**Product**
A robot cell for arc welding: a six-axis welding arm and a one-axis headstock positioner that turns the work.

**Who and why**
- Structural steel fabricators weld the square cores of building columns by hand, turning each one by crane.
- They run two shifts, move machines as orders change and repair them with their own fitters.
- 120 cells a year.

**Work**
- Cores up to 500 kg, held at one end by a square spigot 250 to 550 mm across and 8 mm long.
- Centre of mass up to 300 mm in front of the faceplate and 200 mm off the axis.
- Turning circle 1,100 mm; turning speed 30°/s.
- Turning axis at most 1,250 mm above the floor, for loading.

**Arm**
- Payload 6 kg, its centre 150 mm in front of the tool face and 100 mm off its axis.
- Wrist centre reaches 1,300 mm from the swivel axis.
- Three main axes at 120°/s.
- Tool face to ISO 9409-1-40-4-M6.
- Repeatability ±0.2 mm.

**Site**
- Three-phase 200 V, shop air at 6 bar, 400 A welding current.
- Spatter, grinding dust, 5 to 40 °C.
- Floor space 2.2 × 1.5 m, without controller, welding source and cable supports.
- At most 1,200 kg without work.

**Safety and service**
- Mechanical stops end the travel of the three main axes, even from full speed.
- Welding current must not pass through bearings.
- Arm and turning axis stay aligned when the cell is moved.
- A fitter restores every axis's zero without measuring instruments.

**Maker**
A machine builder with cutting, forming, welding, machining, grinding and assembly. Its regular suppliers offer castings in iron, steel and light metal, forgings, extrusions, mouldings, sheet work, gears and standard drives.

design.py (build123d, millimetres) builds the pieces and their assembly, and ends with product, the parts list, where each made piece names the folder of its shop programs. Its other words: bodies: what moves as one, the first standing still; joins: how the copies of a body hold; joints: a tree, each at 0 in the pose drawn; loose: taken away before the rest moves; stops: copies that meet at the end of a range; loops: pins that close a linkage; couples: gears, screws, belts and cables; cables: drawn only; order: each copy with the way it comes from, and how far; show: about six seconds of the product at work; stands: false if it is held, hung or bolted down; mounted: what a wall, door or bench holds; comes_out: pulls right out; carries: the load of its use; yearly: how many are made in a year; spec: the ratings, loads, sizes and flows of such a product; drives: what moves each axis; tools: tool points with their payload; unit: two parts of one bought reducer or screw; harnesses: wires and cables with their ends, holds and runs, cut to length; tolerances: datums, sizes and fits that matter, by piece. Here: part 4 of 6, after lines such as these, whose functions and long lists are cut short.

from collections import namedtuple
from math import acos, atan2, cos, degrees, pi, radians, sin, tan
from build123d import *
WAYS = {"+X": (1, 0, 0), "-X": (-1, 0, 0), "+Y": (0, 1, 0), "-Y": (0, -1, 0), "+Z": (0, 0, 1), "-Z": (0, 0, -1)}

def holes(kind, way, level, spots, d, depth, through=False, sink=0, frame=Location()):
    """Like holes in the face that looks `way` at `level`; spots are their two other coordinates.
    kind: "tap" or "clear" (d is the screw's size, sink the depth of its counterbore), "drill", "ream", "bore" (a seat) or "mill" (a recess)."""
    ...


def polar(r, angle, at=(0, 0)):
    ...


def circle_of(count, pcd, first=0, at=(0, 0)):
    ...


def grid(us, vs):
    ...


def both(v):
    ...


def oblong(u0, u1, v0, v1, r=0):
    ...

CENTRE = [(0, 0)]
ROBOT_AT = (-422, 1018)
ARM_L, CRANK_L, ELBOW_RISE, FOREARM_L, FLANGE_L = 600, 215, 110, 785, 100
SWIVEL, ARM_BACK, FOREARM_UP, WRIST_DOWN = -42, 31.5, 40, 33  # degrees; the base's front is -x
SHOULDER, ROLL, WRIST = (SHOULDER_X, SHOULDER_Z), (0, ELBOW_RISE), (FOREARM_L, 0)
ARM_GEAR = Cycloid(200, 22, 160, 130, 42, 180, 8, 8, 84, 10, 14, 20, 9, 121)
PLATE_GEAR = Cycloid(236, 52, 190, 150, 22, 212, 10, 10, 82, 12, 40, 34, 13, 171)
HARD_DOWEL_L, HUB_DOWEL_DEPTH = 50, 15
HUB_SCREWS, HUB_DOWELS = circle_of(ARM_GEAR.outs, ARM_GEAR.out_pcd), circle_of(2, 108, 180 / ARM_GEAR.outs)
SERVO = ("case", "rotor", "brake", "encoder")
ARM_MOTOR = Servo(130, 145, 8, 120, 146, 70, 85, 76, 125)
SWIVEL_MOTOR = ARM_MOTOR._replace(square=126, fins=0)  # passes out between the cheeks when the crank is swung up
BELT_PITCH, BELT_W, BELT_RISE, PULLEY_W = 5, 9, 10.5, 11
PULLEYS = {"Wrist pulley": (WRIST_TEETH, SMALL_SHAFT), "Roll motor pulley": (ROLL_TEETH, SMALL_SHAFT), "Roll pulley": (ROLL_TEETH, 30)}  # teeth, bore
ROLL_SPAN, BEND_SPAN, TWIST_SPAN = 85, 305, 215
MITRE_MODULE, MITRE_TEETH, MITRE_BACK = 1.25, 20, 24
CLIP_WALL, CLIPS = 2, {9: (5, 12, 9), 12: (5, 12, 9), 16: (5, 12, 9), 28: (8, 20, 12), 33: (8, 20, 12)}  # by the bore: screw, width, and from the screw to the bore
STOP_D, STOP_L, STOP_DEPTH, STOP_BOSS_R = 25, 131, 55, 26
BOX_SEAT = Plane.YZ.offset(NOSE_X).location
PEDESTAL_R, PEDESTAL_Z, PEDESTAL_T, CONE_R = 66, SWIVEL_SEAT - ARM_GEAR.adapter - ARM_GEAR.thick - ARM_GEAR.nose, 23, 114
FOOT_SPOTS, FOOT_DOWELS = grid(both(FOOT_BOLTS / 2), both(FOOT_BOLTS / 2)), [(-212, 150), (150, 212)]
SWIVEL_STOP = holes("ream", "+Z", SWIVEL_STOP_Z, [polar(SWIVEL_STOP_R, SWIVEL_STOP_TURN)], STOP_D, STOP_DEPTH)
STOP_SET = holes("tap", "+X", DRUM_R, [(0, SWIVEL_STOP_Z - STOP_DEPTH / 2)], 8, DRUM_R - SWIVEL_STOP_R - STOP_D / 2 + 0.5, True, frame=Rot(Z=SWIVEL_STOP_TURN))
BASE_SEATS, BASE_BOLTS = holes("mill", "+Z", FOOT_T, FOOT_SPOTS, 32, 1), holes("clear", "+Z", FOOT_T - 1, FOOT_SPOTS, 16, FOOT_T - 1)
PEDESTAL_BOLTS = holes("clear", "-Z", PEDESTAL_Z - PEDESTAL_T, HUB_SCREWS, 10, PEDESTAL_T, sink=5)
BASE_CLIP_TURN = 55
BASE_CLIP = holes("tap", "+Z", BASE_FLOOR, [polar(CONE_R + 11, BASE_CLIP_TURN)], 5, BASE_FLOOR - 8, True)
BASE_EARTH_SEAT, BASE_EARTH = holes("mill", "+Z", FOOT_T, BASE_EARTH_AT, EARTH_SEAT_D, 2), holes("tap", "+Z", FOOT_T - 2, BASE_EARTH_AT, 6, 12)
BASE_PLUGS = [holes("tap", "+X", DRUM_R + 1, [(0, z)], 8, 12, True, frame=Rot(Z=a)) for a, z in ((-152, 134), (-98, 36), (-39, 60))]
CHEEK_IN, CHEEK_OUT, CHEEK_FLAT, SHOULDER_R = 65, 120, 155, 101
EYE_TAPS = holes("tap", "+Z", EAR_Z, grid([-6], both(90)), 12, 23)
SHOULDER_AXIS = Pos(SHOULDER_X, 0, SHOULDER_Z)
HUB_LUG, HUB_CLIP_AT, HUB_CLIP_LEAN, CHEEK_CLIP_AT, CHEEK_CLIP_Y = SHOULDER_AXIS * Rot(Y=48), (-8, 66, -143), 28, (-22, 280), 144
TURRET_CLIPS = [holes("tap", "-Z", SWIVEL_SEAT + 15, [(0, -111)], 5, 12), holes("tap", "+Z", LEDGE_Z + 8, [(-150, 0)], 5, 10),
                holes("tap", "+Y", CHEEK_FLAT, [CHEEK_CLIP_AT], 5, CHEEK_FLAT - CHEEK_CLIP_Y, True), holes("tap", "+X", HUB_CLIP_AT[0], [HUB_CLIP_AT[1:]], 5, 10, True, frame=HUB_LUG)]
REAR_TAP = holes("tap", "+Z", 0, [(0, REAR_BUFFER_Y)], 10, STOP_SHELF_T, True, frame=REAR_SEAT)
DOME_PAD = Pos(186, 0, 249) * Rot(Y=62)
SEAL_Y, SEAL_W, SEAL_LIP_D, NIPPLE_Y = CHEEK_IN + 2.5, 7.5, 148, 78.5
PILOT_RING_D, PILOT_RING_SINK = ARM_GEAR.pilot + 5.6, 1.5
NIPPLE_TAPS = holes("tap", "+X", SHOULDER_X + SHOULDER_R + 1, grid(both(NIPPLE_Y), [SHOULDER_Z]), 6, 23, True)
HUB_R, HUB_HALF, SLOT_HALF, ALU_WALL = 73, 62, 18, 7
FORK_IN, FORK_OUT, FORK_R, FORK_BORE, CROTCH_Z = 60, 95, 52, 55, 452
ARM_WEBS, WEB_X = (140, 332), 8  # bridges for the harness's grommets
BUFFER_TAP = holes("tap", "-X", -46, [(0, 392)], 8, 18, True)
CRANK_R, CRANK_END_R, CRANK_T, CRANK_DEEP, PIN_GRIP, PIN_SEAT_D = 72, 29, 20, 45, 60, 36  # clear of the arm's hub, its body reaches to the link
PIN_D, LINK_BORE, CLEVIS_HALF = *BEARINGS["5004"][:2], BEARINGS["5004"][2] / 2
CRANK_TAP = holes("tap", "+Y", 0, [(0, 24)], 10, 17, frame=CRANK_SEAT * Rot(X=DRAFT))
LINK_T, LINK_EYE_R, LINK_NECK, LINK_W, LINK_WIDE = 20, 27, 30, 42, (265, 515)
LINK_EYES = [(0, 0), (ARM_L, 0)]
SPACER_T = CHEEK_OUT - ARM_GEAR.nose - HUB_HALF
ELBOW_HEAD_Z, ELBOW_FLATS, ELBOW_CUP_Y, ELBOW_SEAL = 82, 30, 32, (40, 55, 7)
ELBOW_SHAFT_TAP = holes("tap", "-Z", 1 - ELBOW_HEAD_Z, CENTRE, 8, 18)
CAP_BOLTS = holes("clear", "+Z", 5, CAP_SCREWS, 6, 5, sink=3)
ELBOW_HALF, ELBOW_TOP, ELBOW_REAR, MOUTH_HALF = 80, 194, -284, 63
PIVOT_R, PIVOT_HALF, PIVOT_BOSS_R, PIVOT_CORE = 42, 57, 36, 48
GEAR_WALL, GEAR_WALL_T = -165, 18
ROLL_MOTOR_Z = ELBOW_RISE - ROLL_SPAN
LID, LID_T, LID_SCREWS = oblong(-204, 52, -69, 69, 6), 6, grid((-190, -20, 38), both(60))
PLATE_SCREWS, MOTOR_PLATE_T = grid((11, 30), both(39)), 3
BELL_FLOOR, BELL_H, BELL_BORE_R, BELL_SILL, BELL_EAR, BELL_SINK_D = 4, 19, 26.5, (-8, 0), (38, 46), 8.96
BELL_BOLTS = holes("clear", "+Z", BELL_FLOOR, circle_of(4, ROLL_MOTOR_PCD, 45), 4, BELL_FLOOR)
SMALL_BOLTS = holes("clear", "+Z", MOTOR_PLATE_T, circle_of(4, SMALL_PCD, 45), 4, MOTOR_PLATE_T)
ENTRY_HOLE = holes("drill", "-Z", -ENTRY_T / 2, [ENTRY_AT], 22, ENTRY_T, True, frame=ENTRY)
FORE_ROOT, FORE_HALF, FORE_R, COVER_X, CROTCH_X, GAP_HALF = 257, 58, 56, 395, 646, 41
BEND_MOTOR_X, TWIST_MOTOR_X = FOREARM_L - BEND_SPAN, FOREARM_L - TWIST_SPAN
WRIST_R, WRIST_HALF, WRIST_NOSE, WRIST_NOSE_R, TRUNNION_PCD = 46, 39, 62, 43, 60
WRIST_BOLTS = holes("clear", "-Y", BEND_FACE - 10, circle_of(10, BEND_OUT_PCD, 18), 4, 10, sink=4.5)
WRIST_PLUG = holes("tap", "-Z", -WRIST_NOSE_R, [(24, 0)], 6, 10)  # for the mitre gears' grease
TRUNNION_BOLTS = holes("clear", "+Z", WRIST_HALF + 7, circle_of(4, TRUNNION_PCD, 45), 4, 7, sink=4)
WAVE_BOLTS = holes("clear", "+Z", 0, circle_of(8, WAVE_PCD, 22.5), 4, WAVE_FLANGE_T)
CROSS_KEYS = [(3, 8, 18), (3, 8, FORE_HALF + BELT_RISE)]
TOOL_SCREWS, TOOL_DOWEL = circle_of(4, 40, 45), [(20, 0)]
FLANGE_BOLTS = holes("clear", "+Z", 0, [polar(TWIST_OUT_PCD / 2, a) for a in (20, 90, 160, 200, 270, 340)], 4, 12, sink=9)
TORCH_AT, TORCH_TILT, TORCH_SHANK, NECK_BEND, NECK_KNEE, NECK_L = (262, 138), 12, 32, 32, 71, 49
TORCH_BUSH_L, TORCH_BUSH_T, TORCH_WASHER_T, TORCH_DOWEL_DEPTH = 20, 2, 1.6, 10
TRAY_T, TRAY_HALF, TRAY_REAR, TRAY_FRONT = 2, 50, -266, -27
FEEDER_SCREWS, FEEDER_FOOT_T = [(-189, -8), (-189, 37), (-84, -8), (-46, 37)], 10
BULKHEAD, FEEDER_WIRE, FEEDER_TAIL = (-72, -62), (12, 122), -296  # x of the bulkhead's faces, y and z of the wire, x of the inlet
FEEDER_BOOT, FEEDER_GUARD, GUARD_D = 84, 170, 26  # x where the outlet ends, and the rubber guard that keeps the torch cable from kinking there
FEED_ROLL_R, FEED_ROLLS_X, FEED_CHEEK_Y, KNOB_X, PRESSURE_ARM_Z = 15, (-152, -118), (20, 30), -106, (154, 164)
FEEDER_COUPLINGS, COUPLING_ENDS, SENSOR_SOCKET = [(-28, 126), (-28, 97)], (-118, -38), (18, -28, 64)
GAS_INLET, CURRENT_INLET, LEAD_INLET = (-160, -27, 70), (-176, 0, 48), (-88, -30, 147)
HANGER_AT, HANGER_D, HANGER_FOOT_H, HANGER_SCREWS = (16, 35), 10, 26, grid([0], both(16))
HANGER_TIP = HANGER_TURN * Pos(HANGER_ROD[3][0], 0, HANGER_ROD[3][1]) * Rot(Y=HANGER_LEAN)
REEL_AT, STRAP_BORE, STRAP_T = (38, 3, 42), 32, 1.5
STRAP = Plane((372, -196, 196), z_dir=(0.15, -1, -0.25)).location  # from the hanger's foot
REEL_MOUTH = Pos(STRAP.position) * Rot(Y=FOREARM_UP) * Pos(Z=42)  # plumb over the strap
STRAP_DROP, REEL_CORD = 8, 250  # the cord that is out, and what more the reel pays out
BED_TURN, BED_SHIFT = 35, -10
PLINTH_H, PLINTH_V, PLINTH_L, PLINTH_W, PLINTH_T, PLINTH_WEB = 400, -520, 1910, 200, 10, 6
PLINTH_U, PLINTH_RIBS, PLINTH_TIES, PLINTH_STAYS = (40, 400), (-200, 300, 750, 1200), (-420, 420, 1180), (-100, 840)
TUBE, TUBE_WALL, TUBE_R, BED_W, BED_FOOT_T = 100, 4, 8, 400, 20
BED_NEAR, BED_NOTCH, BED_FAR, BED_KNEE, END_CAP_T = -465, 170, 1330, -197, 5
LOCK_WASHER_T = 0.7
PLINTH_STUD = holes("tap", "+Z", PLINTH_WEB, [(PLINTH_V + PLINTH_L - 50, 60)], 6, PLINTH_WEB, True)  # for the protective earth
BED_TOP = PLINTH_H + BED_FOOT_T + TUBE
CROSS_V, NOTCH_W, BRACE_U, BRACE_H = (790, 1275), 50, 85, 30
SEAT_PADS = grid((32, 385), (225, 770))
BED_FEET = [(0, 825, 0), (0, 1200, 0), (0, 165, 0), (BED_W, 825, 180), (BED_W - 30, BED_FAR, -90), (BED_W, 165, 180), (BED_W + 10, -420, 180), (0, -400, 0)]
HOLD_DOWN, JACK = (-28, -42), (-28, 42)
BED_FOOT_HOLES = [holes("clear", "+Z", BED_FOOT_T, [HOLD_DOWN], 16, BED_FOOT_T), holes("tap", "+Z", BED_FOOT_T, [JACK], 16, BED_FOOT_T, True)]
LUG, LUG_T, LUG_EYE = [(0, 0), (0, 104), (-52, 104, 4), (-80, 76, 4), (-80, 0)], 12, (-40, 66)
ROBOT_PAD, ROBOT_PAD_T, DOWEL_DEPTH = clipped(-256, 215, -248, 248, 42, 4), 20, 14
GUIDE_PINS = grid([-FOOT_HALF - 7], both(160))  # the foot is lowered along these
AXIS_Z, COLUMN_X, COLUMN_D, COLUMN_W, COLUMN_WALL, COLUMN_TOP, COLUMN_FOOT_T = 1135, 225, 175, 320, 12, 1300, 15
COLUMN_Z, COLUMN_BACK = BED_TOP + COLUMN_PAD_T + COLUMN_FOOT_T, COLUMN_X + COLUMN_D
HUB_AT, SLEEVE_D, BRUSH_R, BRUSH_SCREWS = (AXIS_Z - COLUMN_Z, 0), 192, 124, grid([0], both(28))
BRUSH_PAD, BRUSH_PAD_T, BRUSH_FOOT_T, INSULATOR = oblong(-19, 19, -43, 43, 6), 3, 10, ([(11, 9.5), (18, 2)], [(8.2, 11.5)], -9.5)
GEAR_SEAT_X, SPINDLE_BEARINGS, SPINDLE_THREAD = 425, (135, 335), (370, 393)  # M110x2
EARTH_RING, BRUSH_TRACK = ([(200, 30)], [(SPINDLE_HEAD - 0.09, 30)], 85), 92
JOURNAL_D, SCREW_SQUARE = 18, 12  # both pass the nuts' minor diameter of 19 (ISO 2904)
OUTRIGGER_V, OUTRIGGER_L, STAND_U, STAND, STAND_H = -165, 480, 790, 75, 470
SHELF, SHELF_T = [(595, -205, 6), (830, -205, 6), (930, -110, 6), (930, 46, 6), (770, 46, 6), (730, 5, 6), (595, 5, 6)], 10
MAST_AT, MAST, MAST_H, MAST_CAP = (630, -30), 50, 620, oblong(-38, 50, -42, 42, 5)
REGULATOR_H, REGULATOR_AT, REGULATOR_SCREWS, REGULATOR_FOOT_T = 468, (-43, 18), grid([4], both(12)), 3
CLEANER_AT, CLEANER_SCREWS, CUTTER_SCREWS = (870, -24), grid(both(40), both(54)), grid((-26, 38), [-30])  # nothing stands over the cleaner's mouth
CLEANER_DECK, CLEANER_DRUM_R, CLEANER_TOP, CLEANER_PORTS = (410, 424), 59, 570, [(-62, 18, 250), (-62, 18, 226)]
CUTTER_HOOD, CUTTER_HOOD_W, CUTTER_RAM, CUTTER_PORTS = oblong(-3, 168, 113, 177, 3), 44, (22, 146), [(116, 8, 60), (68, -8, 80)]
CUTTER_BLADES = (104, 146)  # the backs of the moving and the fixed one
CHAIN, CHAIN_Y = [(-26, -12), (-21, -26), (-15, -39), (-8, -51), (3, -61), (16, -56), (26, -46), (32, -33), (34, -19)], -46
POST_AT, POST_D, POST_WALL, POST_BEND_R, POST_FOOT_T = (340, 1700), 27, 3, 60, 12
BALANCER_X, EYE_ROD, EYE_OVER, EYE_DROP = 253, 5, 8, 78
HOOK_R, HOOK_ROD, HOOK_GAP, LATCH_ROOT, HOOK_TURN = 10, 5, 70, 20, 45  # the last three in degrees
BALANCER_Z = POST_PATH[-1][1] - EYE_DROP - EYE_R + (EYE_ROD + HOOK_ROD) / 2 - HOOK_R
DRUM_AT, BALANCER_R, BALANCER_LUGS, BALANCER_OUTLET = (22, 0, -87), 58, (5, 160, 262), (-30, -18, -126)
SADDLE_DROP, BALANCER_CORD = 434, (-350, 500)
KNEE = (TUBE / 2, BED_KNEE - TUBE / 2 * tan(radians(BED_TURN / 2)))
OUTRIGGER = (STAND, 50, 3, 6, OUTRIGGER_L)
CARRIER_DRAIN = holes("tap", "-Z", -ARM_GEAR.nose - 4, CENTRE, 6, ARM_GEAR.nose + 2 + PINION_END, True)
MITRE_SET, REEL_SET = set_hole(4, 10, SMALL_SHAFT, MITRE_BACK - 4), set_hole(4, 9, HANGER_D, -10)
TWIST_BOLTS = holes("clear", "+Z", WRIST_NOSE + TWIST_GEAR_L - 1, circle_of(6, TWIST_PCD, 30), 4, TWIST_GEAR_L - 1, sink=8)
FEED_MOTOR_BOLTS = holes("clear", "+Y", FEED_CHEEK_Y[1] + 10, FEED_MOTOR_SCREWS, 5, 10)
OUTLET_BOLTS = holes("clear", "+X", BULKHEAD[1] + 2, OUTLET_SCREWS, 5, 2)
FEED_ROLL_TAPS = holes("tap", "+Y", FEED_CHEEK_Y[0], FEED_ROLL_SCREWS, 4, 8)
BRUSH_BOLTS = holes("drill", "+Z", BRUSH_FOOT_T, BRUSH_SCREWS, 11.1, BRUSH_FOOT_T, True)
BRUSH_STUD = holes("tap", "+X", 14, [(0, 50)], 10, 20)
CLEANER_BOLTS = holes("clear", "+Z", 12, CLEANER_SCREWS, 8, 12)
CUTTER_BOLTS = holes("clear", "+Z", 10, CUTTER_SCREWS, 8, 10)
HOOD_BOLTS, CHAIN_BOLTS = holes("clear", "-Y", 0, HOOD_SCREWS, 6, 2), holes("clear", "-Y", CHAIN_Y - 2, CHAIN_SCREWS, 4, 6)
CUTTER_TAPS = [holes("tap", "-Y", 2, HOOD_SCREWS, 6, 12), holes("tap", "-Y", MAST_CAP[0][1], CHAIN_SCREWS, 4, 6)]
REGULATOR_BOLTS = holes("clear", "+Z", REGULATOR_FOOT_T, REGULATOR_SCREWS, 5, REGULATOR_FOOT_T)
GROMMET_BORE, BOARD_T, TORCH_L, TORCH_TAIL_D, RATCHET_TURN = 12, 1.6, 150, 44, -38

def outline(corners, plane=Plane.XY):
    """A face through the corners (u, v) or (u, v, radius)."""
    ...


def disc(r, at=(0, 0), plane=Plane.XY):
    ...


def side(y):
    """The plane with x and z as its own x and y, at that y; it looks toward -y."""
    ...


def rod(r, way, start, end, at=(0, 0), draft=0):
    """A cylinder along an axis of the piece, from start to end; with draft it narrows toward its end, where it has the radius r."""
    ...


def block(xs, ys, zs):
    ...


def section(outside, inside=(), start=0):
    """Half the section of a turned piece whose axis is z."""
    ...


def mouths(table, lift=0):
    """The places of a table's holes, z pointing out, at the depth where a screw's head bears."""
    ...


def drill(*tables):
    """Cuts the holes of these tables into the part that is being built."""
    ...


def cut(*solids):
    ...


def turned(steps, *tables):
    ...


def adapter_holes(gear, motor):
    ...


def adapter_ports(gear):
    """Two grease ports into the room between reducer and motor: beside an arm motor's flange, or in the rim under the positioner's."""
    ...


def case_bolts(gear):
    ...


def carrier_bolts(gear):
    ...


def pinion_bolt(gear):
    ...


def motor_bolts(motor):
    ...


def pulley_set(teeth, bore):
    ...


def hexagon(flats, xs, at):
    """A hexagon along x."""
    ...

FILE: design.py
def make_feed_rolls():
    """Two pairs of grooved rolls on the plate of their gears, the wire's guide tube, and the quick coupling for its conduit."""
    r, (y, z), back = FEED_ROLL_R - 0.2, FEEDER_WIRE, FEED_CHEEK_Y[0]
    with BuildPart() as part:
        extrude(outline(oblong(FEED_ROLLS_X[0] - 8, FEED_ROLLS_X[1] + 8, z - 23, z + 23, 8), side(back)), 2)
        for x, dz in grid(FEED_ROLLS_X, both(FEED_ROLL_R)):
            roll = [(0, 7), (r, 7), (r, 1), (r - 1, 0), (r, -1), (r, -7), (6, -7), (6, -11, 1), (0, -11)]
            revolve(outline(roll, Plane((x, y, z + dz))), Axis((x, y, z + dz), (0, 1, 0)))
        add([block((-180, -170), (0, back), (z - 14, z + 14)), block((-180, FEED_ROLLS_X[0]), (back - 2, back), (z - 14, z + 14))])
        add([rod(5, "X", -180, FEEDER_TAIL, FEEDER_WIRE), rod(9, "X", FEEDER_TAIL + 44, FEEDER_TAIL, FEEDER_WIRE)])
        add([hexagon(flats, xs, FEEDER_WIRE) for flats, xs in ((17, (-190, -180)), (22, (FEEDER_TAIL + 44, FEEDER_TAIL + 56)), (22, (FEEDER_TAIL + 6, FEEDER_TAIL + 16)))])
        drill(FEED_ROLL_TAPS)
    return part.part


def make_feeder_motor():
    """Motor and encoder on the gear case, which carries the pressure arm and its fluted knob."""
    (y, z), outer, (low, high) = FEEDER_WIRE, FEED_CHEEK_Y[1], PRESSURE_ARM_Z
    axis, knob = facing("+Y", outer, (sum(FEED_ROLLS_X) / 2, z - FEED_ROLL_R)), Pos(KNOB_X, y, high)
    with BuildPart() as part:
        add(turned(([(64, 26), (58, 4), (62, 52), (44, 16)], [], 0)).moved(axis))
        extrude(outline(oblong(-168, -96, z - FEED_ROLL_R, high, 3), side(outer)), -10)
        extrude(outline(oblong(-168, -96, low, high, 3), side(outer)), outer - 2)
        add(turned(([(12, 22), (24, 32), (30, 30)], [], 0)).moved(knob))
        cut(*[rod(1.5, "Z", 56, 84, spot).moved(knob) for spot in circle_of(12, 31)])
        drill(FEED_MOTOR_BOLTS)
    return part.part


def make_feeder_outlet():
    """The torch cable's outlet and the shock sensor's plug, on their insulating plate."""
    front, (end, *spot) = BULKHEAD[1], SENSOR_SOCKET
    with BuildPart() as part:
        add(turned(([(30, 14), (38, FEEDER_BOOT - front - 22), (30, 8), (GUARD_D, FEEDER_GUARD - FEEDER_BOOT)], [], 0)).moved(facing("+X", front, FEEDER_WIRE)))
        add(turned(([(24, 6), (18, 14), (25, 16), (19, 24), (14, end - front - 60)], [], 0)).moved(facing("+X", front, spot)))
        extrude(outline([(spot[0], 56), (20, 56, 8), (20, FEEDER_WIRE[1]), (4, FEEDER_WIRE[1]), (4, 72, 4), (spot[0], 72)], Plane.YZ.offset(front)), 2)
        drill(OUTLET_BOLTS)
    return part.part


def make_feeder_fittings():
    """Two water couplings through the bulkhead and the gas valve, on one strip."""
    (back, front), (rear, nose), (x, y, z) = BULKHEAD, COUPLING_ENDS, GAS_INLET
    with BuildPart() as part:
        add(block((back - 3, back), (y - 7, y + 7), (z - 8, FEEDER_COUPLINGS[0][1])))
        for spot in FEEDER_COUPLINGS:
            add([rod(6, "X", rear, nose, spot), rod(7.5, "X", rear, rear + 16, spot)])
            add([hexagon(flats, xs, spot) for flats, xs in ((19, (front, front + 16)), (19, (back - 9, back - 3)), (17, (rear + 18, rear + 32)))])
        add([block((x + 24, x + 52), (y - 11, y + 11), (z - 12, z + 12)), rod(14, "Z", TRAY_T + FEEDER_FOOT_T, z - 12, (x + 38, y)), rod(5, "X", x, back, (y, z))])
        add(hexagon(17, (x + 4, x + 18), (y, z)))
    return part.part


def make_hanger_reel():
    """A spring reel whose socket for the rod ends at the origin."""
    with BuildPart() as part:
        revolve(outline([(7, -24), (7, -34), (30, -34, 4), (32, -14), (53, -12, 4), (53, 12, 4), (0, 12), (0, -24)], Plane(REEL_AT)), Axis(REEL_AT, (0, 1, 0)))
        add([rod(9, "Z", -20, 20), rod(6, "Z", 80, 110, (20, 0)), rod(4, "X", -4, 28, (0, 104))])
        eye = HANGER_TIP.inverse() * REEL_MOUTH * Pos(Z=5)  # the cord's guide, on its arm
        arm = eye.position - Vector(REEL_AT)
        add([rod(5, "Z", *both(5)).moved(eye), rod(3, "Z", 30, arm.length).moved(Plane(REEL_AT, z_dir=arm).location)])
        cut(rod(HANGER_D / 2 + 0.1, "Z", -21, 0))
        drill(REEL_SET)
    return part.part


def make_reel_strap():
    """The leather loop round the torch cable, and its tab for the reel's cord."""
    with BuildPart() as part:
        add(rod(STRAP_BORE / 2 + STRAP_T, "Z", *both(16)).moved(STRAP))
        add(block(both(4), both(STRAP_T / 2), (-STRAP_DROP, -STRAP_DROP - 22)).moved(REEL_MOUTH))
        cut(rod(STRAP_BORE / 2, "Z", *both(40)).moved(STRAP))
    return part.part


def hook_plane():
    return Plane.YZ.rotated((0, 0, HOOK_TURN))


def make_balancer():
    """A spring balancer: drum, cord guide, axle, rim screws, a second eye and the swivel hook."""
    x, _, z = DRUM_AT
    r, (u, v, mouth), ring = BALANCER_R, BALANCER_OUTLET, hook_plane().location
    with BuildPart() as part:
        revolve(outline([(0, -40), (33, -40, 4), (37, -28), (r, -20, 10), (r, 26, 10), (0, 26)], Plane(DRUM_AT)), Axis(DRUM_AT, (0, 1, 0)))
        extrude(outline([(u - 12, z - 33, 3), (x, z - 33), (x, z + 32), (u - 4, z + 26, 30)], side(-38)), -38)
        cut(rod(6, "Y", -40, -34, (x, z)))
        add([rod(3.5, "Y", -39, -30, (x, z)), rod(5, "Z", mouth, z, (u, v)), rod(4, "Z", -HOOK_R, -30), rod(9, "Z", -22, -50)])
        for a in BALANCER_LUGS:
            add([rod(6, "Y", -6, 14, polar(r + 2, a, (x, z))), rod(3.5, "Y", -9, 0, polar(r + 4, a, (x, z)))])
        add(rod(10, "Y", -3, 3, polar(r + 6, 58, (x, z))))
        cut(rod(4.5, "Y", -3, 3, polar(r + 7, 58, (x, z))))
        add(Solid.revolve(disc(HOOK_ROD / 2, (HOOK_R, 0), Plane.XZ), 360 - HOOK_GAP, Axis.Z).moved(ring * Rot(Z=HOOK_GAP / 2)))
        cut(make_hook_latch().moved(ring))
    return part.part


def make_hook_latch():
    """The leaf spring that closes the hook's mouth; its root is set in the hook."""
    with BuildPart() as part:
        revolve(outline(oblong(HOOK_R - 0.3, HOOK_R + 0.3, *both(1.5)), Plane.XZ.rotated((0, 0, -HOOK_GAP / 2 - LATCH_ROOT))), Axis.Z, HOOK_GAP + LATCH_ROOT)
    return part.part


def make_balancer_saddle():
    """The ring for the welding bundle, at the end of the balancer's wire."""
    with BuildPart() as part:
        add([rod(23, "X", -12, 12), rod(4, "Z", 0, 45)])
        cut(rod(19, "X", -13, 13))
    return part.part


def make_earth_brush():
    """A sprung copper-graphite brush in its holder; the brush looks toward -x."""
    reach = COLUMN_X - BRUSH_PAD_T - BRUSH_TRACK
    with BuildPart() as part:
        extrude(outline(oblong(-16, 16, -40, 40, 4)), BRUSH_FOOT_T)
        add([block(both(14), both(16), (0, reach)), block((EARTH_RING[0][0][0] / 2 - BRUSH_R, 0), both(12), (reach - 22, reach - 2)), rod(9, "X", 0, 34, (0, reach - 12))])
        drill(BRUSH_BOLTS, BRUSH_STUD)
    return part.part


def make_ratchet():
    with BuildPart() as part:
        revolve(section([(38, 22)]), Axis.Z)
        extrude(outline([(0, -11), (145, -9, 8), (145, 9, 8), (0, 11)], Plane.XY.offset(12).rotated((0, 0, RATCHET_TURN))), 8)
        cut(block(both(SCREW_SQUARE / 2 + 0.05), both(SCREW_SQUARE / 2 + 0.05), (0, 16)))
    return part.part


def make_nozzle_cleaner():
    """The cleaner's pedestal: foot, channel, the bracket of its lift cylinder, and the deck with a lifting eye."""
    under, deck = CLEANER_DECK
    with BuildPart() as part:
        extrude(outline(oblong(-50, 50, -64, 64, 6)), 12)
        extrude(outline([(45, -40), (-45, -40, 8), (-45, 40, 8), (45, 40), (45, 36), (-41, 36, 4), (-41, -36, 4), (45, -36)]), under)
        add(block((-41, 30), both(36), (130, 140)))
        extrude(outline(oblong(-92, 28, -42, 42, 8), Plane.XY.offset(under)), deck - under)
        add([rod(CLEANER_DRUM_R, "Z", under, deck), rod(8, "Z", deck, deck + 16, (-76, -24))])
        with Locations((-76, -24, deck + 28)):
            Torus(12, 3.5, rotation=(90, 55, 0))
        cut(rod(10, "Z", under, deck))
        drill(CLEANER_BOLTS)
    return part.part


def make_cleaner_drum():
    """It catches the spatter; the torch's nozzle is clamped in its collar."""
    r, deck, top = CLEANER_DRUM_R, CLEANER_DECK[1], CLEANER_TOP
    with BuildPart() as part:
        revolve(outline([(r, deck), (r, top, 1), (r - 3, top), (r - 3, top - 12), (26, top - 16), (26, top - 6), (17, top - 6), (14, top - 10), (14, top - 40), (22, top - 40),
                         (22, top - 19), (r - 2, top - 15), (r - 2, deck)], Plane.XZ), Axis.Z)
    return part.part


def make_cleaner_motor():
    """Lift cylinder, rod and air motor."""
    with BuildPart() as part:
        revolve(section([(44, 96), (16, 50), (30, 12), (48, 86), (36, 18)], start=140), Axis.Z)
        for z in (140, 220):
            extrude(outline(oblong(*both(26), *both(26), 5), Plane.XY.offset(z)), 16)
        add([rod(3, "Z", 140, 240, spot) for spot in grid(both(20), both(20))])
    return part.part


def make_cleaner_reamer():
    with BuildPart() as part:
        revolve(section([(12, 80), (15.5, 40)], start=402), Axis.Z)
        cut(rod(4.5, "Z", 488, 522), block(both(3), both(9), (492, 522)))
    return part.part


def make_cleaner_valves():
    """Three solenoid valves on their manifold: lift, air motor and wire cutter."""
    with BuildPart() as part:
        add(block((-54, -45), both(30), (130, 266)))
        for z in (150, 186, 238):
            add([block((-72, -54), (-28, 4), (z - 11, z + 11)), rod(9, "Y", -28, -48, (-64, z))])
        add([hexagon(17, (x, -54), spot) for x, *spot in CLEANER_PORTS])
    return part.part


def make_air_regulator():
    x, z = REGULATOR_AT
    with BuildPart() as part:
        extrude(outline(oblong(x - 16, 14, -20, 20, 3)), REGULATOR_FOOT_T)
        extrude(outline(oblong(x - 17, x + 17, 1, 2 * z - 1, 6), side(22)), 46)
        add([rod(13, "Y", -24, -70, REGULATOR_AT), hexagon(17, (x - 25, x + 25), (0, z))])
        drill(REGULATOR_BOLTS)
    return part.part


def make_regulator_bonnet():
    return turned(([(28, 8), (26, 60)], [], 0))


def make_wire_cutter():
    """The cutter's body: foot, upright, the ledge for the cut ends, the bed with cylinder and blades, and a throttle valve in an elbow."""
    x, y, z = CUTTER_PORTS[0]
    with BuildPart() as part:
        extrude(outline(MAST_CAP), CUTTER_BOLTS.depth)
        extrude(outline(oblong(-30, 64, -18, 42, 8)), 104)
        extrude(outline(oblong(50, 102, -12, 24, 3), Plane.XY.offset(23)), 3)
        extrude(outline([(4, 96), (96, 96), (112, 116), (160, 116), (160, 126), (4, 126)], side(CUTTER_HOOD_W - 2)), CUTTER_HOOD_W - 4)
        add([block((CUTTER_BLADES[1], 160), (2, CUTTER_HOOD_W - 2), (126, 160)), rod(4, "Z", 18, 23, (80, -2)), hexagon(17, (64, CUTTER_PORTS[1][0]), CUTTER_PORTS[1][1:])])
        add([rod(5, "X", 64, x, (y, z + 27)), block((x - 8, x + 8), (y - 8, y + 8), (z + 16, z + 35)), rod(7.5, "Z", z, z + 16, (x, y)), hexagon(14, (90, 100), (y, z + 27))])
        add([cutter_cylinder(), cutter_blade().moved(Pos(CUTTER_BLADES[1], *CUTTER_RAM) * Rot(Z=180))])
        drill(CUTTER_BOLTS, *CUTTER_TAPS)
    return part.part


def make_cutter_hood():
    """Open below; the wire comes in by the slot in its top."""
    (x0, z0, _), _, (x1, z1, _), _ = CUTTER_HOOD
    with BuildPart() as part:
        extrude(outline(CUTTER_HOOD, side(CUTTER_HOOD_W)), CUTTER_HOOD_W)
        cut(block((x0 + 2, x1 - 2), (2, CUTTER_HOOD_W - 2), (z0, z1 - 2)))
        extrude(outline(oblong(116, 146, 8, 70, 14), Plane.XY.offset(z1)), -36, mode=Mode.SUBTRACT)
        drill(HOOD_BOLTS)
    return part.part


def cutter_cylinder():
    y, z = CUTTER_RAM
    with BuildPart() as part:
        add([rod(17, "X", 8, 84, CUTTER_RAM), rod(4, "X", 84, CUTTER_BLADES[0], (y, z - 1)), cutter_blade().moved(Pos(CUTTER_BLADES[0], y, z))])
        add([block((x, x + 12), (y - 19, y + 19), (z - 20, z + 19)) for x in (8, 72)])
    return part.part


def cutter_blade():
    with BuildPart() as part:
        extrude(outline([(0, -4), (10, -4), (17, 4), (0, 4)], side(0)), 14, both=True)
    return part.part


def make_cutter_chain():
    """A keeper chain, screwed on by its two end tabs."""
    with BuildPart() as part:
        for k, (a, b) in enumerate(zip(CHAIN, CHAIN[1:])):
            a, b = Vector(a[0], CHAIN_Y, a[1]), Vector(b[0], CHAIN_Y, b[1])
            with BuildSketch(Plane((a + b) / 2, b - a, (0, 1, 0)).location * Rot(X=90 * k + 20)):
                SlotOverall((b - a).length + 2.4, 7)
                SlotOverall((b - a).length - 0.4, 4.2, mode=Mode.SUBTRACT)
            extrude(amount=0.7, both=True)
        for x, z in (CHAIN[0], CHAIN[-1]):
            add([block((x - 2, x + 2), (CHAIN_Y - 2, MAST_CAP[0][1]), (z, 5)), rod(4.5, "Y", CHAIN_Y - 2, MAST_CAP[0][1], (x, 5))])
        drill(CHAIN_BOLTS)
    return part.part


# ---------------------------------------------------------------- frames

def facing(way, level=0, at=(0, 0), x=None):
    """The place on the face that looks `way` at `level`: z points out of it, x along the axis named."""
    k = "XYZ".index(way[1])
    return Plane((*at[:k], level, *at[k:]), WAYS[x or ("+Y" if k == 0 else "+X")], WAYS[way]).location


def point(frame, *at):
    return [round(v, 3) for v in (frame * Pos(*at or (0, 0, 0))).position]


def toward(frame, way="+Z"):
    return [round(v, 6) for v in ((frame * Pos(WAYS.get(way, way))).position - frame.position).normalized()]


def shifts(frame, *steps):
    """Straight moves, given in a frame's own axes."""
    return [[round(v, 3) for v in (frame * Pos(move)).position - frame.position] for move in steps]


BED = Rot(Z=BED_TURN) * Pos(BED_SHIFT)
BASE = Pos(*ROBOT_AT, BED_TOP + ROBOT_PAD_T)
TURRET = BASE * Rot(Z=SWIVEL)
ARM = TURRET * SHOULDER_AXIS * Rot(Y=-ARM_BACK)
CRANK = ARM * Rot(Y=ARM_BACK - FOREARM_UP)
LINK = CRANK * Pos(-CRANK_L) * Rot(Y=FOREARM_UP - ARM_BACK) * facing("+Y", -LINK_T / 2, x="+Z")
ELBOW = ARM * Pos(Z=ARM_L) * Rot(Y=ARM_BACK - FOREARM_UP)
FOREARM = ELBOW * Pos(Z=ELBOW_RISE)
HAND = FOREARM * Pos(FOREARM_L) * Rot(Y=WRIST_DOWN)
TORCH = HAND * Pos(TORCH_AT[0], 0, TORCH_AT[1]) * Rot(Y=TORCH_TILT)
FEEDER = ELBOW * Pos(Z=ELBOW_TOP + LID_T)
HANGER = FEEDER * Pos(*HANGER_AT)
BOX = BASE * BOX_SEAT
HEADSTOCK = facing("+X", 0, (0, AXIS_Z), "+Z")
BRUSHES = {name: HEADSTOCK * Rot(Z=turn) * Pos(BRUSH_R, 0, COLUMN_X - BRUSH_PAD_T) * Rot(X=180) for name, turn in (("upper brush", 0), ("lower brush", 180))}
FACEPLATE = facing("-X", 0, (0, AXIS_Z), "-Y")
UPRIGHT = facing("+X", COLUMN_X + COLUMN_D / 2, (0, COLUMN_Z), "+Z")
POST = Pos(*POST_AT) * Rot(Z=-80)
BALANCER = POST * Pos(BALANCER_X, 0, BALANCER_Z) * Rot(Z=90 - HOOK_TURN)
SADDLE = BALANCER * Pos(BALANCER_OUTLET) * Pos(Z=-SADDLE_DROP) * Rot(Z=HOOK_TURN)
GEARS = {"swivel": TURRET * Pos(Z=PEDESTAL_Z + ARM_GEAR.nose), "shoulder": TURRET * facing("+Y", CHEEK_OUT, SHOULDER, "+Z"),
         "crank": TURRET * facing("-Y", -CHEEK_OUT, SHOULDER, "+Z"), "plate": HEADSTOCK * Pos(Z=GEAR_SEAT_X)}
MOTORS = {"roll": ELBOW * facing("-X", GEAR_WALL, (0, ROLL_MOTOR_Z), "+Z"), "bend": FOREARM * facing("+Y", FORE_HALF, (BEND_MOTOR_X, 0)),
          "twist": FOREARM * facing("-Y", -FORE_HALF, (TWIST_MOTOR_X, 0)), "plate": GEARS["plate"] * Pos(Z=PLATE_GEAR.thick + PLATE_GEAR.adapter),
          **{axis: GEARS[axis] * Pos(Z=ARM_GEAR.thick + ARM_GEAR.adapter) for axis in ("swivel", "shoulder", "crank")}}


def motor_case(axis):
    """The forearm's motors turn their sockets toward the elbow."""
    return MOTORS[axis] * Rot(Z=180 if axis in ("bend", "twist") else 0)


# ---------------------------------------------------------------- the copies, in the order of assembly

PLACES, BODIES, JOINS, ORDER, OPEN_GROUPS, SCREWS, NAMED, HOLD_DOWNS = {}, {"frame": []}, [], [], [], {}, {}, []


def copy(piece, body, place):
    PLACES.setdefault(piece, []).append(place)
    name = f"{piece}-{len(PLACES[piece])}"
    BODIES.setdefault(body, []).append(name)
    return name


def step(names, way, travel, **words):
    move = {} if "path" in words or "in_place" in words else {"from": way, "travel": travel}
    (OPEN_GROUPS[-1]["steps"] if OPEN_GROUPS else ORDER).append({"put": list(names), **move, **words})


def put(piece, body, places, way=None, travel=60, weld=(), press=(), glue=(), **words):
    """One step: copies of a piece come from `way`, or along their own z, and are welded, pressed or bonded to the copies named."""
    places = places if isinstance(places, list) else [places]
    names = [copy(piece, body, place) for place in places]
    step(names, way or toward(places[0]), travel, **words)
    JOINS.extend([name, other, kind] for name in names for kind, others in (("weld", weld), ("press", press), ("glue", glue)) for other in others)
    return names[0]


def put_unit(parts, way=None, travel=100, **words):
    """The parts (piece, body, place) of one bought unit, in one step."""
    names = [copy(*part) for part in parts]
    step(names, way or toward(parts[0][2]), travel, **words)
    return names


def screw(d, length, body, frame, table, lift=0, standard="ISO4762", travel=0, **way):
    piece = f"{dict(ISO4762='Cap screw', ISO7380='Button screw', ISO4017='Hex bolt', ISO4026='Set screw', ISO10642='Countersunk screw')[standard]} M{d}x{length}"
    SCREWS[piece] = standard, d, length
    return put(piece, body, [frame * mouth for mouth in mouths(table, lift)], travel=travel or length + 2, **way)


def put_diamond_pins(size, body, frame, spots, level, host):
    """Their lands lie across the line to the pilot."""
    put(f"Diamond pin {size}", body, [frame * Pos(x, y, level) * Rot(Z=degrees(atan2(y, x))) for x, y in spots], press=[host])


def set_screw(body, frame, table, length=4):
    screw(table.d, length, body, frame, table, length + 0.5 - table.depth, "ISO4026", table.depth + 1)


def bearing(code, place, inner, outer, shaft=None, housing=None, travel=60, held="glue"):
    """The inner ring is pressed onto the shaft named; the outer one is bonded or pressed into the housing named."""
    rings = put_unit([(f"Bearing {code} inner", inner, place), (f"Bearing {code} outer", outer, place)], travel=travel)
    JOINS.extend([ring, seat, kind] for ring, seat, kind in zip(rings, (shaft, housing), ("press", held)) if seat)
    return rings


def clip(name, d, body, place, travel=20, **way):
    size, _, reach = CLIPS[d]
    NAMED[name] = put(f"Cable clip {d}", body, place, travel=travel, **way), place * Pos(reach + d / 2, 0, CLIP_WALL + d / 2)
    screw(size, {5: 8, 8: 12}[size], body, place, holes("clear", "+Z", CLIP_WALL, CENTRE, size, CLIP_WALL), travel=travel, **way)


def earth_stud(name, frame, table):
    """An M6 screw on a toothed washer, for one lug."""
    place = frame * mouths(table)[0]
    put("Lock washer M6", "frame", place, travel=20)
    NAMED[name] = screw(6, 10, "frame", frame, table, LOCK_WASHER_T, "ISO4017"), place * Pos(Z=LOCK_WASHER_T)


def put_ports(body, frame, inlet, *outlets):
    """A grease nipple, if the inlet is here, and the plugs that are taken out to let the old grease go."""
    if inlet:
        put("Grease nipple", body, frame * mouths(inlet)[0], travel=20)
    for table in outlets:
        screw(6, 8, body, frame, table)


def begin(group):
    OPEN_GROUPS.append({"group": group, "steps": []})


def end(way, travel, **words):
    group = OPEN_GROUPS.pop()
    ORDER.append(group)
    step(["@" + group["group"]], way, travel, **words)


def build_plinth():
    begin("plinth")
    tops, webs = [], []
    for u, top, out in zip(PLINTH_U, ("Near flange", "Far flange"), ("-X", "+X")):
        beam, outward = BED * Pos(u), toward(BED, out)
        web = put("Plinth web", "frame", beam * facing("+X", -PLINTH_WEB / 2), outward, weld=webs[1:])
        sole = put("Plinth sole", "frame", beam, toward(BED, "-Z"), weld=[web])
        tops.append(put(top, "frame", beam * Pos(Z=PLINTH_H - PLINTH_T), weld=[web]))
        look = "+Y" if out == "-X" else "-Y"
        put("Plinth rib", "frame", [beam * facing(look, v, x=out) for v in PLINTH_RIBS], outward, 120, weld=[web, tops[-1]])
        put("Plinth stay", "frame", [beam * facing(look, v, x=out) for v in PLINTH_STAYS], outward, 120, weld=[web, sole])
        if not webs:
            webs = [web] + [put("Plinth tie", "frame", BED * facing("-Y", v), toward(BED, "+X"), 120, weld=[web]) for v in PLINTH_TIES]
    end([0, 0, 1], 50)
    earth_stud("plinth stud", PLACES["Plinth web"][0], PLINTH_STUD)


def build_bed():
    middle, top, up = BED * Pos(Z=BED_TOP - TUBE / 2), BED * Pos(Z=BED_TOP), [0, 0, 1]
    lie = lambda u, v, turn: middle * Pos(u, v) * Rot(Z=turn)
    begin("bed")
    far = put("Far rail", "frame", lie(BED_W - TUBE / 2, BED_NEAR + TUBE / 2, 90))
    tail = put("End rail", "frame", lie(TUBE / 2, BED_NEAR + TUBE / 2, 0), travel=120, weld=[far])
    short = put("Short rail", "frame", lie(TUBE / 2, BED_NEAR + TUBE / 2, 90), travel=120, weld=[tail])
    slant = put("Slant rail", "frame", lie(*KNEE, 90 - BED_TURN), travel=120, weld=[short, far])
    notch = put("Notch tube", "frame", lie(TUBE, BED_NOTCH + NOTCH_W / 2, 0), travel=120, weld=[slant])
    crosses = [put("Cross tube", "frame", lie(TUBE, v, 0), travel=120, weld=[far]) for v in CROSS_V]
    near = put("Near rail", "frame", lie(TUBE / 2, BED_NOTCH + END_CAP_T, 90), travel=120, weld=[notch, *crosses])
    cap = put("End cap", "frame", middle * facing("-Y", BED_NOTCH + END_CAP_T, (TUBE / 2, 0)), weld=[near])
    for u, rail in ((TUBE / 2, near), (BED_W - TUBE / 2, far)):
        put("End cap", "frame", middle * facing("+Y", BED_FAR - END_CAP_T, (u, 0)), weld=[rail])
    put("Brace", "frame", lie(BRACE_U, BED_NOTCH, -90) * Pos(Z=(BRACE_H - TUBE) / 2), travel=120, weld=[cap, slant])
    for u, v, turn in BED_FEET:
        rail, place = far if turn else near if v > 0 else short, BED * Pos(u, v, PLINTH_H) * Rot(Z=turn)
        foot = put("Bed foot", "frame", place, [0, 0, -1], weld=[rail])
        if 0 < v < 1000:
            put("Lifting lug", "frame", BED * Pos(u, max(v - 8, BED_NOTCH + LUG_T), PLINTH_H + BED_FOOT_T) * Rot(Z=turn) * facing("-Y", LUG_T / 2), up, 120, weld=[rail, foot])
    put("Tread", "frame", top, weld=[near, far])
    for u, v in SEAT_PADS:
        put("Seat pad", "frame", top * Pos(u, v), weld=[near if u < TUBE else far])
    NAMED["robot pad"] = put("Robot pad", "frame", BASE * Pos(Z=-ROBOT_PAD_T), weld=[near, far])
    NAMED["column pad"] = put("Column pad", "frame", Pos(Z=BED_TOP), weld=[slant, far])
    stand = BED * Pos(Z=BED_TOP - TUBE + OUTRIGGER[1])
    arm = put("Outrigger", "frame", stand * Pos(BED_W, OUTRIGGER_V, -OUTRIGGER[1] / 2), toward(BED, "+X"), weld=[far])
    post = put("Stand post", "frame", stand * Pos(STAND_U, OUTRIGGER_V) * Rot(Y=-90), up, weld=[arm])
    shelf = put("Stand shelf", "frame", stand * Pos(Z=STAND_H), weld=[post])
    mast = put("Stand mast", "frame", stand * Pos(*MAST_AT, STAND_H + SHELF_T) * Rot(Y=-90), up, weld=[shelf])
    crown = stand * Pos(*MAST_AT, STAND_H + SHELF_T + MAST_H) * Rot(Z=-BED_TURN)
    put("Mast cap", "frame", crown, weld=[mast])
    end(up, 50)
    for u, v, turn in BED_FEET:
        place = BED * Pos(u, v, PLINTH_H) * Rot(Z=turn)
        put("Washer M16", "frame", place * Pos(*HOLD_DOWN, BED_FOOT_T))
        screw(16, 55, "frame", place, BED_FOOT_HOLES[0], 3)
        put("Nut M16", "frame", place * facing("-Z", -PLINTH_T, HOLD_DOWN), path=[[0, 0, -30], list(Vector(toward(place, "-X")) * 200)])
        begin(f"jack {u} {v}")
        screw(16, 90, "frame", place, BED_FOOT_HOLES[1], 90 - BED_FOOT_T, "ISO4017")
        put("Nut M16", "frame", place * Pos(*JACK, BED_FOOT_T), [0, 0, -1])
        end(up, 30)
    cleaner = NAMED["cleaner"] = stand * Pos(*CLEANER_AT, STAND_H + SHELF_T)
    put_unit([(piece, "frame", cleaner) for piece in ("Nozzle cleaner", "Cleaner drum", "Cleaner motor", "Cleaner reamer", "Cleaner valves")], travel=60)
    screw(8, 20, "frame", cleaner, CLEANER_BOLTS, travel=600)
    NAMED["cutter"] = crown * Pos(Z=SHELF_T)
    put_unit([(piece, "frame", NAMED["cutter"]) for piece in ("Wire cutter", "Cutter hood", "Cutter chain")], travel=90)
    screw(6, 12, "frame", NAMED["cutter"], HOOD_BOLTS)
    screw(4, 10, "frame", NAMED["cutter"], CHAIN_BOLTS, standard="ISO7380")
    screw(8, 20, "frame", NAMED["cutter"], CUTTER_BOLTS)
    seat = NAMED["regulator"] = stand * Pos(*MAST_AT, STAND_H + SHELF_T + REGULATOR_H) * facing("-Y", -MAST / 2)
    put_unit([("Air regulator", "frame", seat), ("Regulator bonnet", "frame", seat * facing("+Y", 22, REGULATOR_AT))], travel=40)
    screw(5, 8, "frame", seat, REGULATOR_BOLTS)


def put_cycloid(axis, name, housing, output, carrier, way=None):
    NAMED[f"{axis} gear"] = put_unit([(f"{name} case", housing, GEARS[axis]), (f"{name} carrier", output, carrier)], way)


def put_servo(axis, name, body, parts=SERVO, turn=0):
    """turn: how the rotor stands."""
    rotor, case = (f"{axis} rotor", MOTORS[axis] * Rot(Z=turn)), (body, motor_case(axis))
    NAMED[f"{axis} motor"] = put_unit([(f"{name} {part}", *(rotor if part == "rotor" else case)) for part in parts], travel=60)


def put_main_motor(axis, body, name, motor, reducer, gear, **way):
    """A motor gets its pinion and O-ring on the bench, and goes in and out with them."""
    place, rotor = MOTORS[axis], f"{axis} rotor"
    begin(f"{axis} motor")
    put_servo(axis, name, body)
    NAMED[f"{axis} gear"].append(put(f"{reducer} pinion", rotor, GEARS[axis], toward(place, "-Z")))
    screw(8, 20, rotor, GEARS[axis], pinion_bolt(gear), travel=80)
    put("O-ring 114x2", body, place * Pos(Z=0.8), toward(place, "-Z"), 120)
    end(toward(place), 120, **way)
    screw(8, 25, body, place, motor_bolts(motor), travel=motor.cap_l + 25, **way)

def build_swivel():
    gear, carrier, up, down = GEARS["swivel"], GEARS["swivel"] * Rot(Z=-SWIVEL), [0, 0, 1], [0, 0, -1]
    put("Dowel 12x30", "frame", [BASE * Pos(*spot, -DOWEL_DEPTH) for spot in GUIDE_PINS], press=[NAMED["robot pad"]])
    begin("swivel")
    base = put("Base", "frame", BASE)
    put("Stop pin", "frame", BASE * mouths(SWIVEL_STOP)[0], travel=STOP_L)
    set_screw("frame", BASE, STOP_SET, 16)
    put_diamond_pins("10x30", "frame", BASE, HUB_DOWELS, PEDESTAL_Z - HUB_DOWEL_DEPTH, base)
    begin("turret")
    put("Turret", "turret", TURRET)
    put("Long buffer", "turret", TURRET * mouths(REAR_TAP)[0])
    begin("swivel drive")
    put("Motor adapter", "turret", gear)
    put_ports("turret", gear, *adapter_ports(ARM_GEAR))
    put("O-ring 164x2", "turret", gear * Pos(Z=ARM_GEAR.thick - 0.8), down)
    put_cycloid("swivel", "Swivel reducer", "turret", "frame", carrier, down)
    put_ports("frame", carrier, None, CARRIER_DRAIN)
    end(down, 160)
    screw(8, 60, "turret", gear, case_bolts(ARM_GEAR))
    clip("loop clip", 16, "turret", TURRET * Pos(TURRET_CLIPS[0].points[0]) * facing("-Z", x="-Y"))
    clip("floor clip", 16, "turret", TURRET * Pos(TURRET_CLIPS[1].points[0]))
    clip("cheek clip", 12, "turret", TURRET * facing("-Y", CHEEK_CLIP_Y, CHEEK_CLIP_AT) * Rot(Z=170), path=shifts(TURRET, (0, -30, 0), (0, -120, 50), (0, 0, 400)))
    clip("hub clip", 12, "turret", TURRET * HUB_LUG * Pos(HUB_CLIP_AT) * Rot(X=HUB_CLIP_LEAN) * facing("+X", x="-Y"), path=shifts(TURRET * HUB_LUG, (30, 0, 0), (0, -50, 0), (0, 0, 300)))
    end(up, 140)
    screw(10, 35, "frame", BASE, PEDESTAL_BOLTS)
    clip("base clip", 16, "frame", BASE * Pos(BASE_CLIP.points[0]) * Rot(Z=BASE_CLIP_TURN), path=[[0, 0, 35], [60, -90, 0], [160, 0, 0]])  # through the nose
    end(up, 50)
    put("Washer M16", "frame", [BASE * mouth for mouth in mouths(BASE_BOLTS)])
    screw(16, 40, "frame", BASE, BASE_BOLTS, 3)
    put("Dowel 12x30", "frame", [BASE * Pos(*spot, -DOWEL_DEPTH) for spot in FOOT_DOWELS], press=[NAMED["robot pad"]])
    earth_stud("base stud", BASE, BASE_EARTH)
    for table in BASE_PLUGS:
        screw(8, 10, "frame", BASE, table)
    put_main_motor("swivel", "turret", "Swivel motor", SWIVEL_MOTOR, "Swivel reducer", ARM_GEAR, path=[[0, 0, 180], list(Vector(toward(TURRET, "-X")) * 340)])
    put("Buffer", "turret", TURRET * DOME_PAD * Pos(Z=3))
    put("Grease nipple", "turret", [TURRET * mouth for mouth in mouths(NIPPLE_TAPS)])
    put("Eye bolt", "turret", [TURRET * mouth for mouth in mouths(EYE_TAPS)])


def pin_link(body, place):
    put("Link pin", body, place, travel=100)
    put("Washer M16", body, place * Pos(Z=-PIN_GRIP) * Rot(X=180), travel=30)
    put("Lock nut M16", body, place * Pos(Z=-PIN_GRIP - 3) * Rot(X=180), travel=30)


def build_shoulder():
    begin("lower arm")
    put("Lower arm", "lower arm", ARM)
    NAMED["hub grommet"] = put("Grommet", "lower arm", ARM * Pos(WEB_X, 0, ARM_WEBS[0]) * Rot(X=180), travel=240)
    NAMED["fork grommet"] = put("Grommet", "lower arm", ARM * Pos(WEB_X, 0, ARM_WEBS[1] + 8), travel=340)
    end([0, 0, 1], 350)
    begin("crank")
    put("Crank", "crank", CRANK * facing("+Y", -HUB_HALF, x="-X"))
    put("Long buffer", "crank", PLACES["Crank"][0] * mouths(CRANK_TAP)[0])
    begin("link")
    link = put("Rear link", "link", LINK)
    for eye, body in zip(LINK_EYES, ("crank", "elbow")):
        _, outer = bearing("5004", LINK * Pos(*eye, LINK_T / 2 - CLEVIS_HALF), body, "link", housing=link, held="press")
        for face in (facing("+Z", LINK_T, eye), facing("-Z", 0, eye)):
            JOINS.append([put("Snap ring", "link", LINK * face, travel=20), outer, "snap"])
    end(toward(ARM, "+Y"), 40)
    pin_link("crank", CRANK * facing("-Y", CLEVIS_HALF - PIN_GRIP, (-CRANK_L, 0)))
    end(toward(TURRET, (-5, 0, -1)), 450)
    for axis, body, frame, way, length in (("shoulder", "lower arm", ARM, "+Y", 100), ("crank", "crank", CRANK, "-Y", 90)):
        hub = frame * facing(way)
        begin(f"{axis} spacer")
        spacer = put("Output spacer", body, hub * Pos(Z=HUB_HALF))
        put_diamond_pins("10x50", body, hub, HUB_DOWELS, HUB_HALF - HUB_DOWEL_DEPTH, spacer)
        for z, face in ((0.8, "-Z"), (SPACER_T - 0.8, "+Z")):
            put("O-ring 122x2", body, hub * Pos(Z=HUB_HALF + z), toward(hub, face))
        end(toward(hub), 80)
        put("Cheek seal", "turret", TURRET * facing(way, 0, SHOULDER) * Pos(Z=SEAL_Y), press=["Turret-1"])
        put("O-ring 160x2", "turret", GEARS[axis] * Pos(Z=-PILOT_RING_SINK / 2))
        put_cycloid(axis, "Arm reducer", "turret", body, hub * Pos(Z=CHEEK_OUT))
        screw(10, length, body, hub * Pos(Z=CHEEK_OUT), carrier_bolts(ARM_GEAR))
        put("O-ring 164x2", "turret", GEARS[axis] * Pos(Z=ARM_GEAR.thick - 0.8))
        put("Motor adapter", "turret", GEARS[axis])
        screw(8, 50, "turret", GEARS[axis], adapter_holes(ARM_GEAR, ARM_MOTOR)[0])
        put_ports("turret", GEARS[axis], None, *adapter_ports(ARM_GEAR))
        put_main_motor(axis, "turret", "Arm motor", ARM_MOTOR, "Arm reducer", ARM_GEAR)


def put_pulley(piece, body, place):
    name = put(piece, body, place)
    set_screw(body, place, pulley_set(*PULLEYS[piece]))
    return name


def plate_bolts(thickness):
    return holes("clear", "+Z", thickness, PLATE_SCREWS, 4, thickness)


def put_wrist_motor(axis, body):
    place = MOTORS[axis]
    begin(f"{axis} motor")
    put_servo(axis, "Wrist motor", body)
    put("Motor plate", body, place)
    screw(4, 10, body, place, SMALL_BOLTS, standard="ISO7380")
    NAMED[f"{axis} belt"] = [put_pulley("Wrist pulley", f"{axis} rotor", place * Pos(Z=BELT_RISE))]
    end(toward(place), 130)
    screw(4, 10, body, place, plate_bolts(MOTOR_PLATE_T))


def put_roll_motor():
    """The pulley's set screw is turned toward the bell's open side."""
    place = MOTORS["roll"]
    begin("roll motor")
    put_servo("roll", "Roll motor", "elbow", (*SERVO, "stator"), 180)
    put("Motor bell", "elbow", place)
    screw(4, 10, "elbow", place, BELL_BOLTS, standard="ISO10642")
    NAMED["roll belt"] = [put_pulley("Roll motor pulley", "roll rotor", place * Pos(Z=BELT_RISE) * Rot(Z=180))]
    end(toward(place), 130, path=shifts(ELBOW, (0, 0, -85), (0, -160, 0)))
    screw(4, 12, "elbow", place, plate_bolts(BELL_FLOOR))


def put_belt(axis, body, pulley, pulley_body, span):
    place = MOTORS[axis] * Pos(Z=BELT_RISE)
    begin(f"{axis} pulley")
    driven = put_pulley(pulley, pulley_body, place * Pos(span))
    end(toward(place), 130)
    NAMED[f"{axis} belt"] += [driven, put(f"{axis.capitalize()} belt", body, place, in_place="wound")]


def build_elbow():
    axes = [ARM * facing(way, 0, (0, ARM_L)) for way in ("+Y", "-Y")]
    begin("elbow")
    housing = put("Elbow housing", "elbow", ELBOW)
    NAMED["entry grommet"] = put("Grommet", "elbow", ELBOW * mouths(ENTRY_HOLE)[0])
    put("Motor strip", "elbow", ELBOW, toward(ELBOW, "-Z"), glue=[housing])
    for axis in axes:
        bearing("32006", axis * Pos(Z=ELBOW_CUP_Y), "lower arm", "elbow", housing=housing, held="press")
        put("Elbow seal", "elbow", axis * Pos(Z=PIVOT_HALF - ELBOW_SEAL[2]), press=[housing])
        if axis is axes[0]:
            put("Elbow spacer", "lower arm", axes[1], travel=100)
    end(toward(ARM), 160)
    for axis in axes:
        put("Fork bush", "lower arm", axis, glue=["Lower arm-1"])  # the compound sets once the stack is clamped
    put("Elbow shaft", "lower arm", axes[1], travel=200)
    put("Elbow washer", "lower arm", axes[0] * Pos(Z=ELBOW_HEAD_Z))
    screw(8, 20, "lower arm", axes[1], ELBOW_SHAFT_TAP, 5)
    for axis in axes:
        put("Shim ring", "lower arm", axis * Pos(Z=ELBOW_HEAD_Z))  # chosen to centre the housing in the fork
        put("Elbow cap", "lower arm", axis * Pos(Z=FORK_OUT))
        screw(6, 12, "lower arm", axis * Pos(Z=FORK_OUT), CAP_BOLTS)
    put("Link pin", "elbow", ELBOW * facing("+Y", PIN_GRIP / 2, (-CRANK_L, 0)), travel=140)
    put("Buffer", "lower arm", ARM * mouths(BUFFER_TAP)[0], travel=30)


def build_wrist():
    far, near, nose = facing("+Y", FORE_HALF, WRIST), facing("-Y", -FORE_HALF, WRIST), HAND * facing("+X")
    put("Wrist body", "wrist", HAND, toward(FOREARM, "+X"), 140)
    NAMED["bend gear"] = put_unit([("Bend reducer case", "forearm", FOREARM * far), ("Bend reducer output", "wrist", HAND * facing("+Y", FORE_HALF)), ("Bend reducer input", "bend input", FOREARM * far)])
    screw(4, 16, "forearm", FOREARM * far, WAVE_BOLTS)
    screw(4, 12, "wrist", HAND, WRIST_BOLTS)
    begin("trunnion")
    axis, cross = HAND * facing("-Y"), FOREARM * facing("-Y", 0, WRIST)
    trunnion = put("Trunnion", "wrist", axis)
    inner, _ = bearing("6900", axis * Pos(Z=29), "cross shaft", "wrist", housing=trunnion)
    shaft = put("Cross shaft", "cross shaft", cross, press=[inner])
    bearing("6900", axis * Pos(Z=52), "cross shaft", "wrist", shaft, trunnion)
    put("Mitre spacer", "cross shaft", cross, toward(cross, "-Z"))
    put("Key 3x3x8", "cross shaft", [cross * Pos(Z=z) for *_, z in CROSS_KEYS], toward(cross, "+X"), press=[shaft])
    put("Mitre gear", "cross shaft", cross, toward(cross, "-Z"))
    set_screw("cross shaft", cross, MITRE_SET)
    end(toward(axis), 80)
    screw(4, 10, "wrist", axis, TRUNNION_BOLTS)
    bearing("6807", axis * Pos(Z=WRIST_HALF + 10), "wrist", "forearm", trunnion)
    put("Wrist retainer", "forearm", FOREARM * near)
    screw(4, 16, "forearm", FOREARM * near, WAVE_BOLTS)
    begin("twist reducer")
    meshed = nose * Rot(Z=180 - WRIST_DOWN - 180 / MITRE_TEETH)
    NAMED["twist gear"] = put_unit([("Twist reducer case", "wrist", nose), ("Twist reducer output", "flange", nose), ("Twist reducer input", "twist input", meshed)])
    put("Mitre gear", "twist input", meshed, toward(nose, "-Z"))
    set_screw("twist input", meshed, MITRE_SET)
    end(toward(nose), 80)
    screw(4, 25, "wrist", nose, TWIST_BOLTS)
    screw(6, 8, "wrist", HAND, WRIST_PLUG)
    begin("tool flange")
    flange = put("Tool flange", "flange", nose * Pos(Z=FLANGE_L))
    put("Dowel 6x16", "flange", nose * Pos(*TOOL_DOWEL[0], FLANGE_L - TORCH_DOWEL_DEPTH), press=[flange])
    end(toward(nose), 60)
    screw(4, 12, "flange", nose * Pos(Z=FLANGE_L), FLANGE_BOLTS)
    for name, body, span in (("bend", "bend input", BEND_SPAN), ("twist", "cross shaft", TWIST_SPAN)):
        put_wrist_motor(name, "forearm")
        put_belt(name, "forearm", "Wrist pulley", body, span)
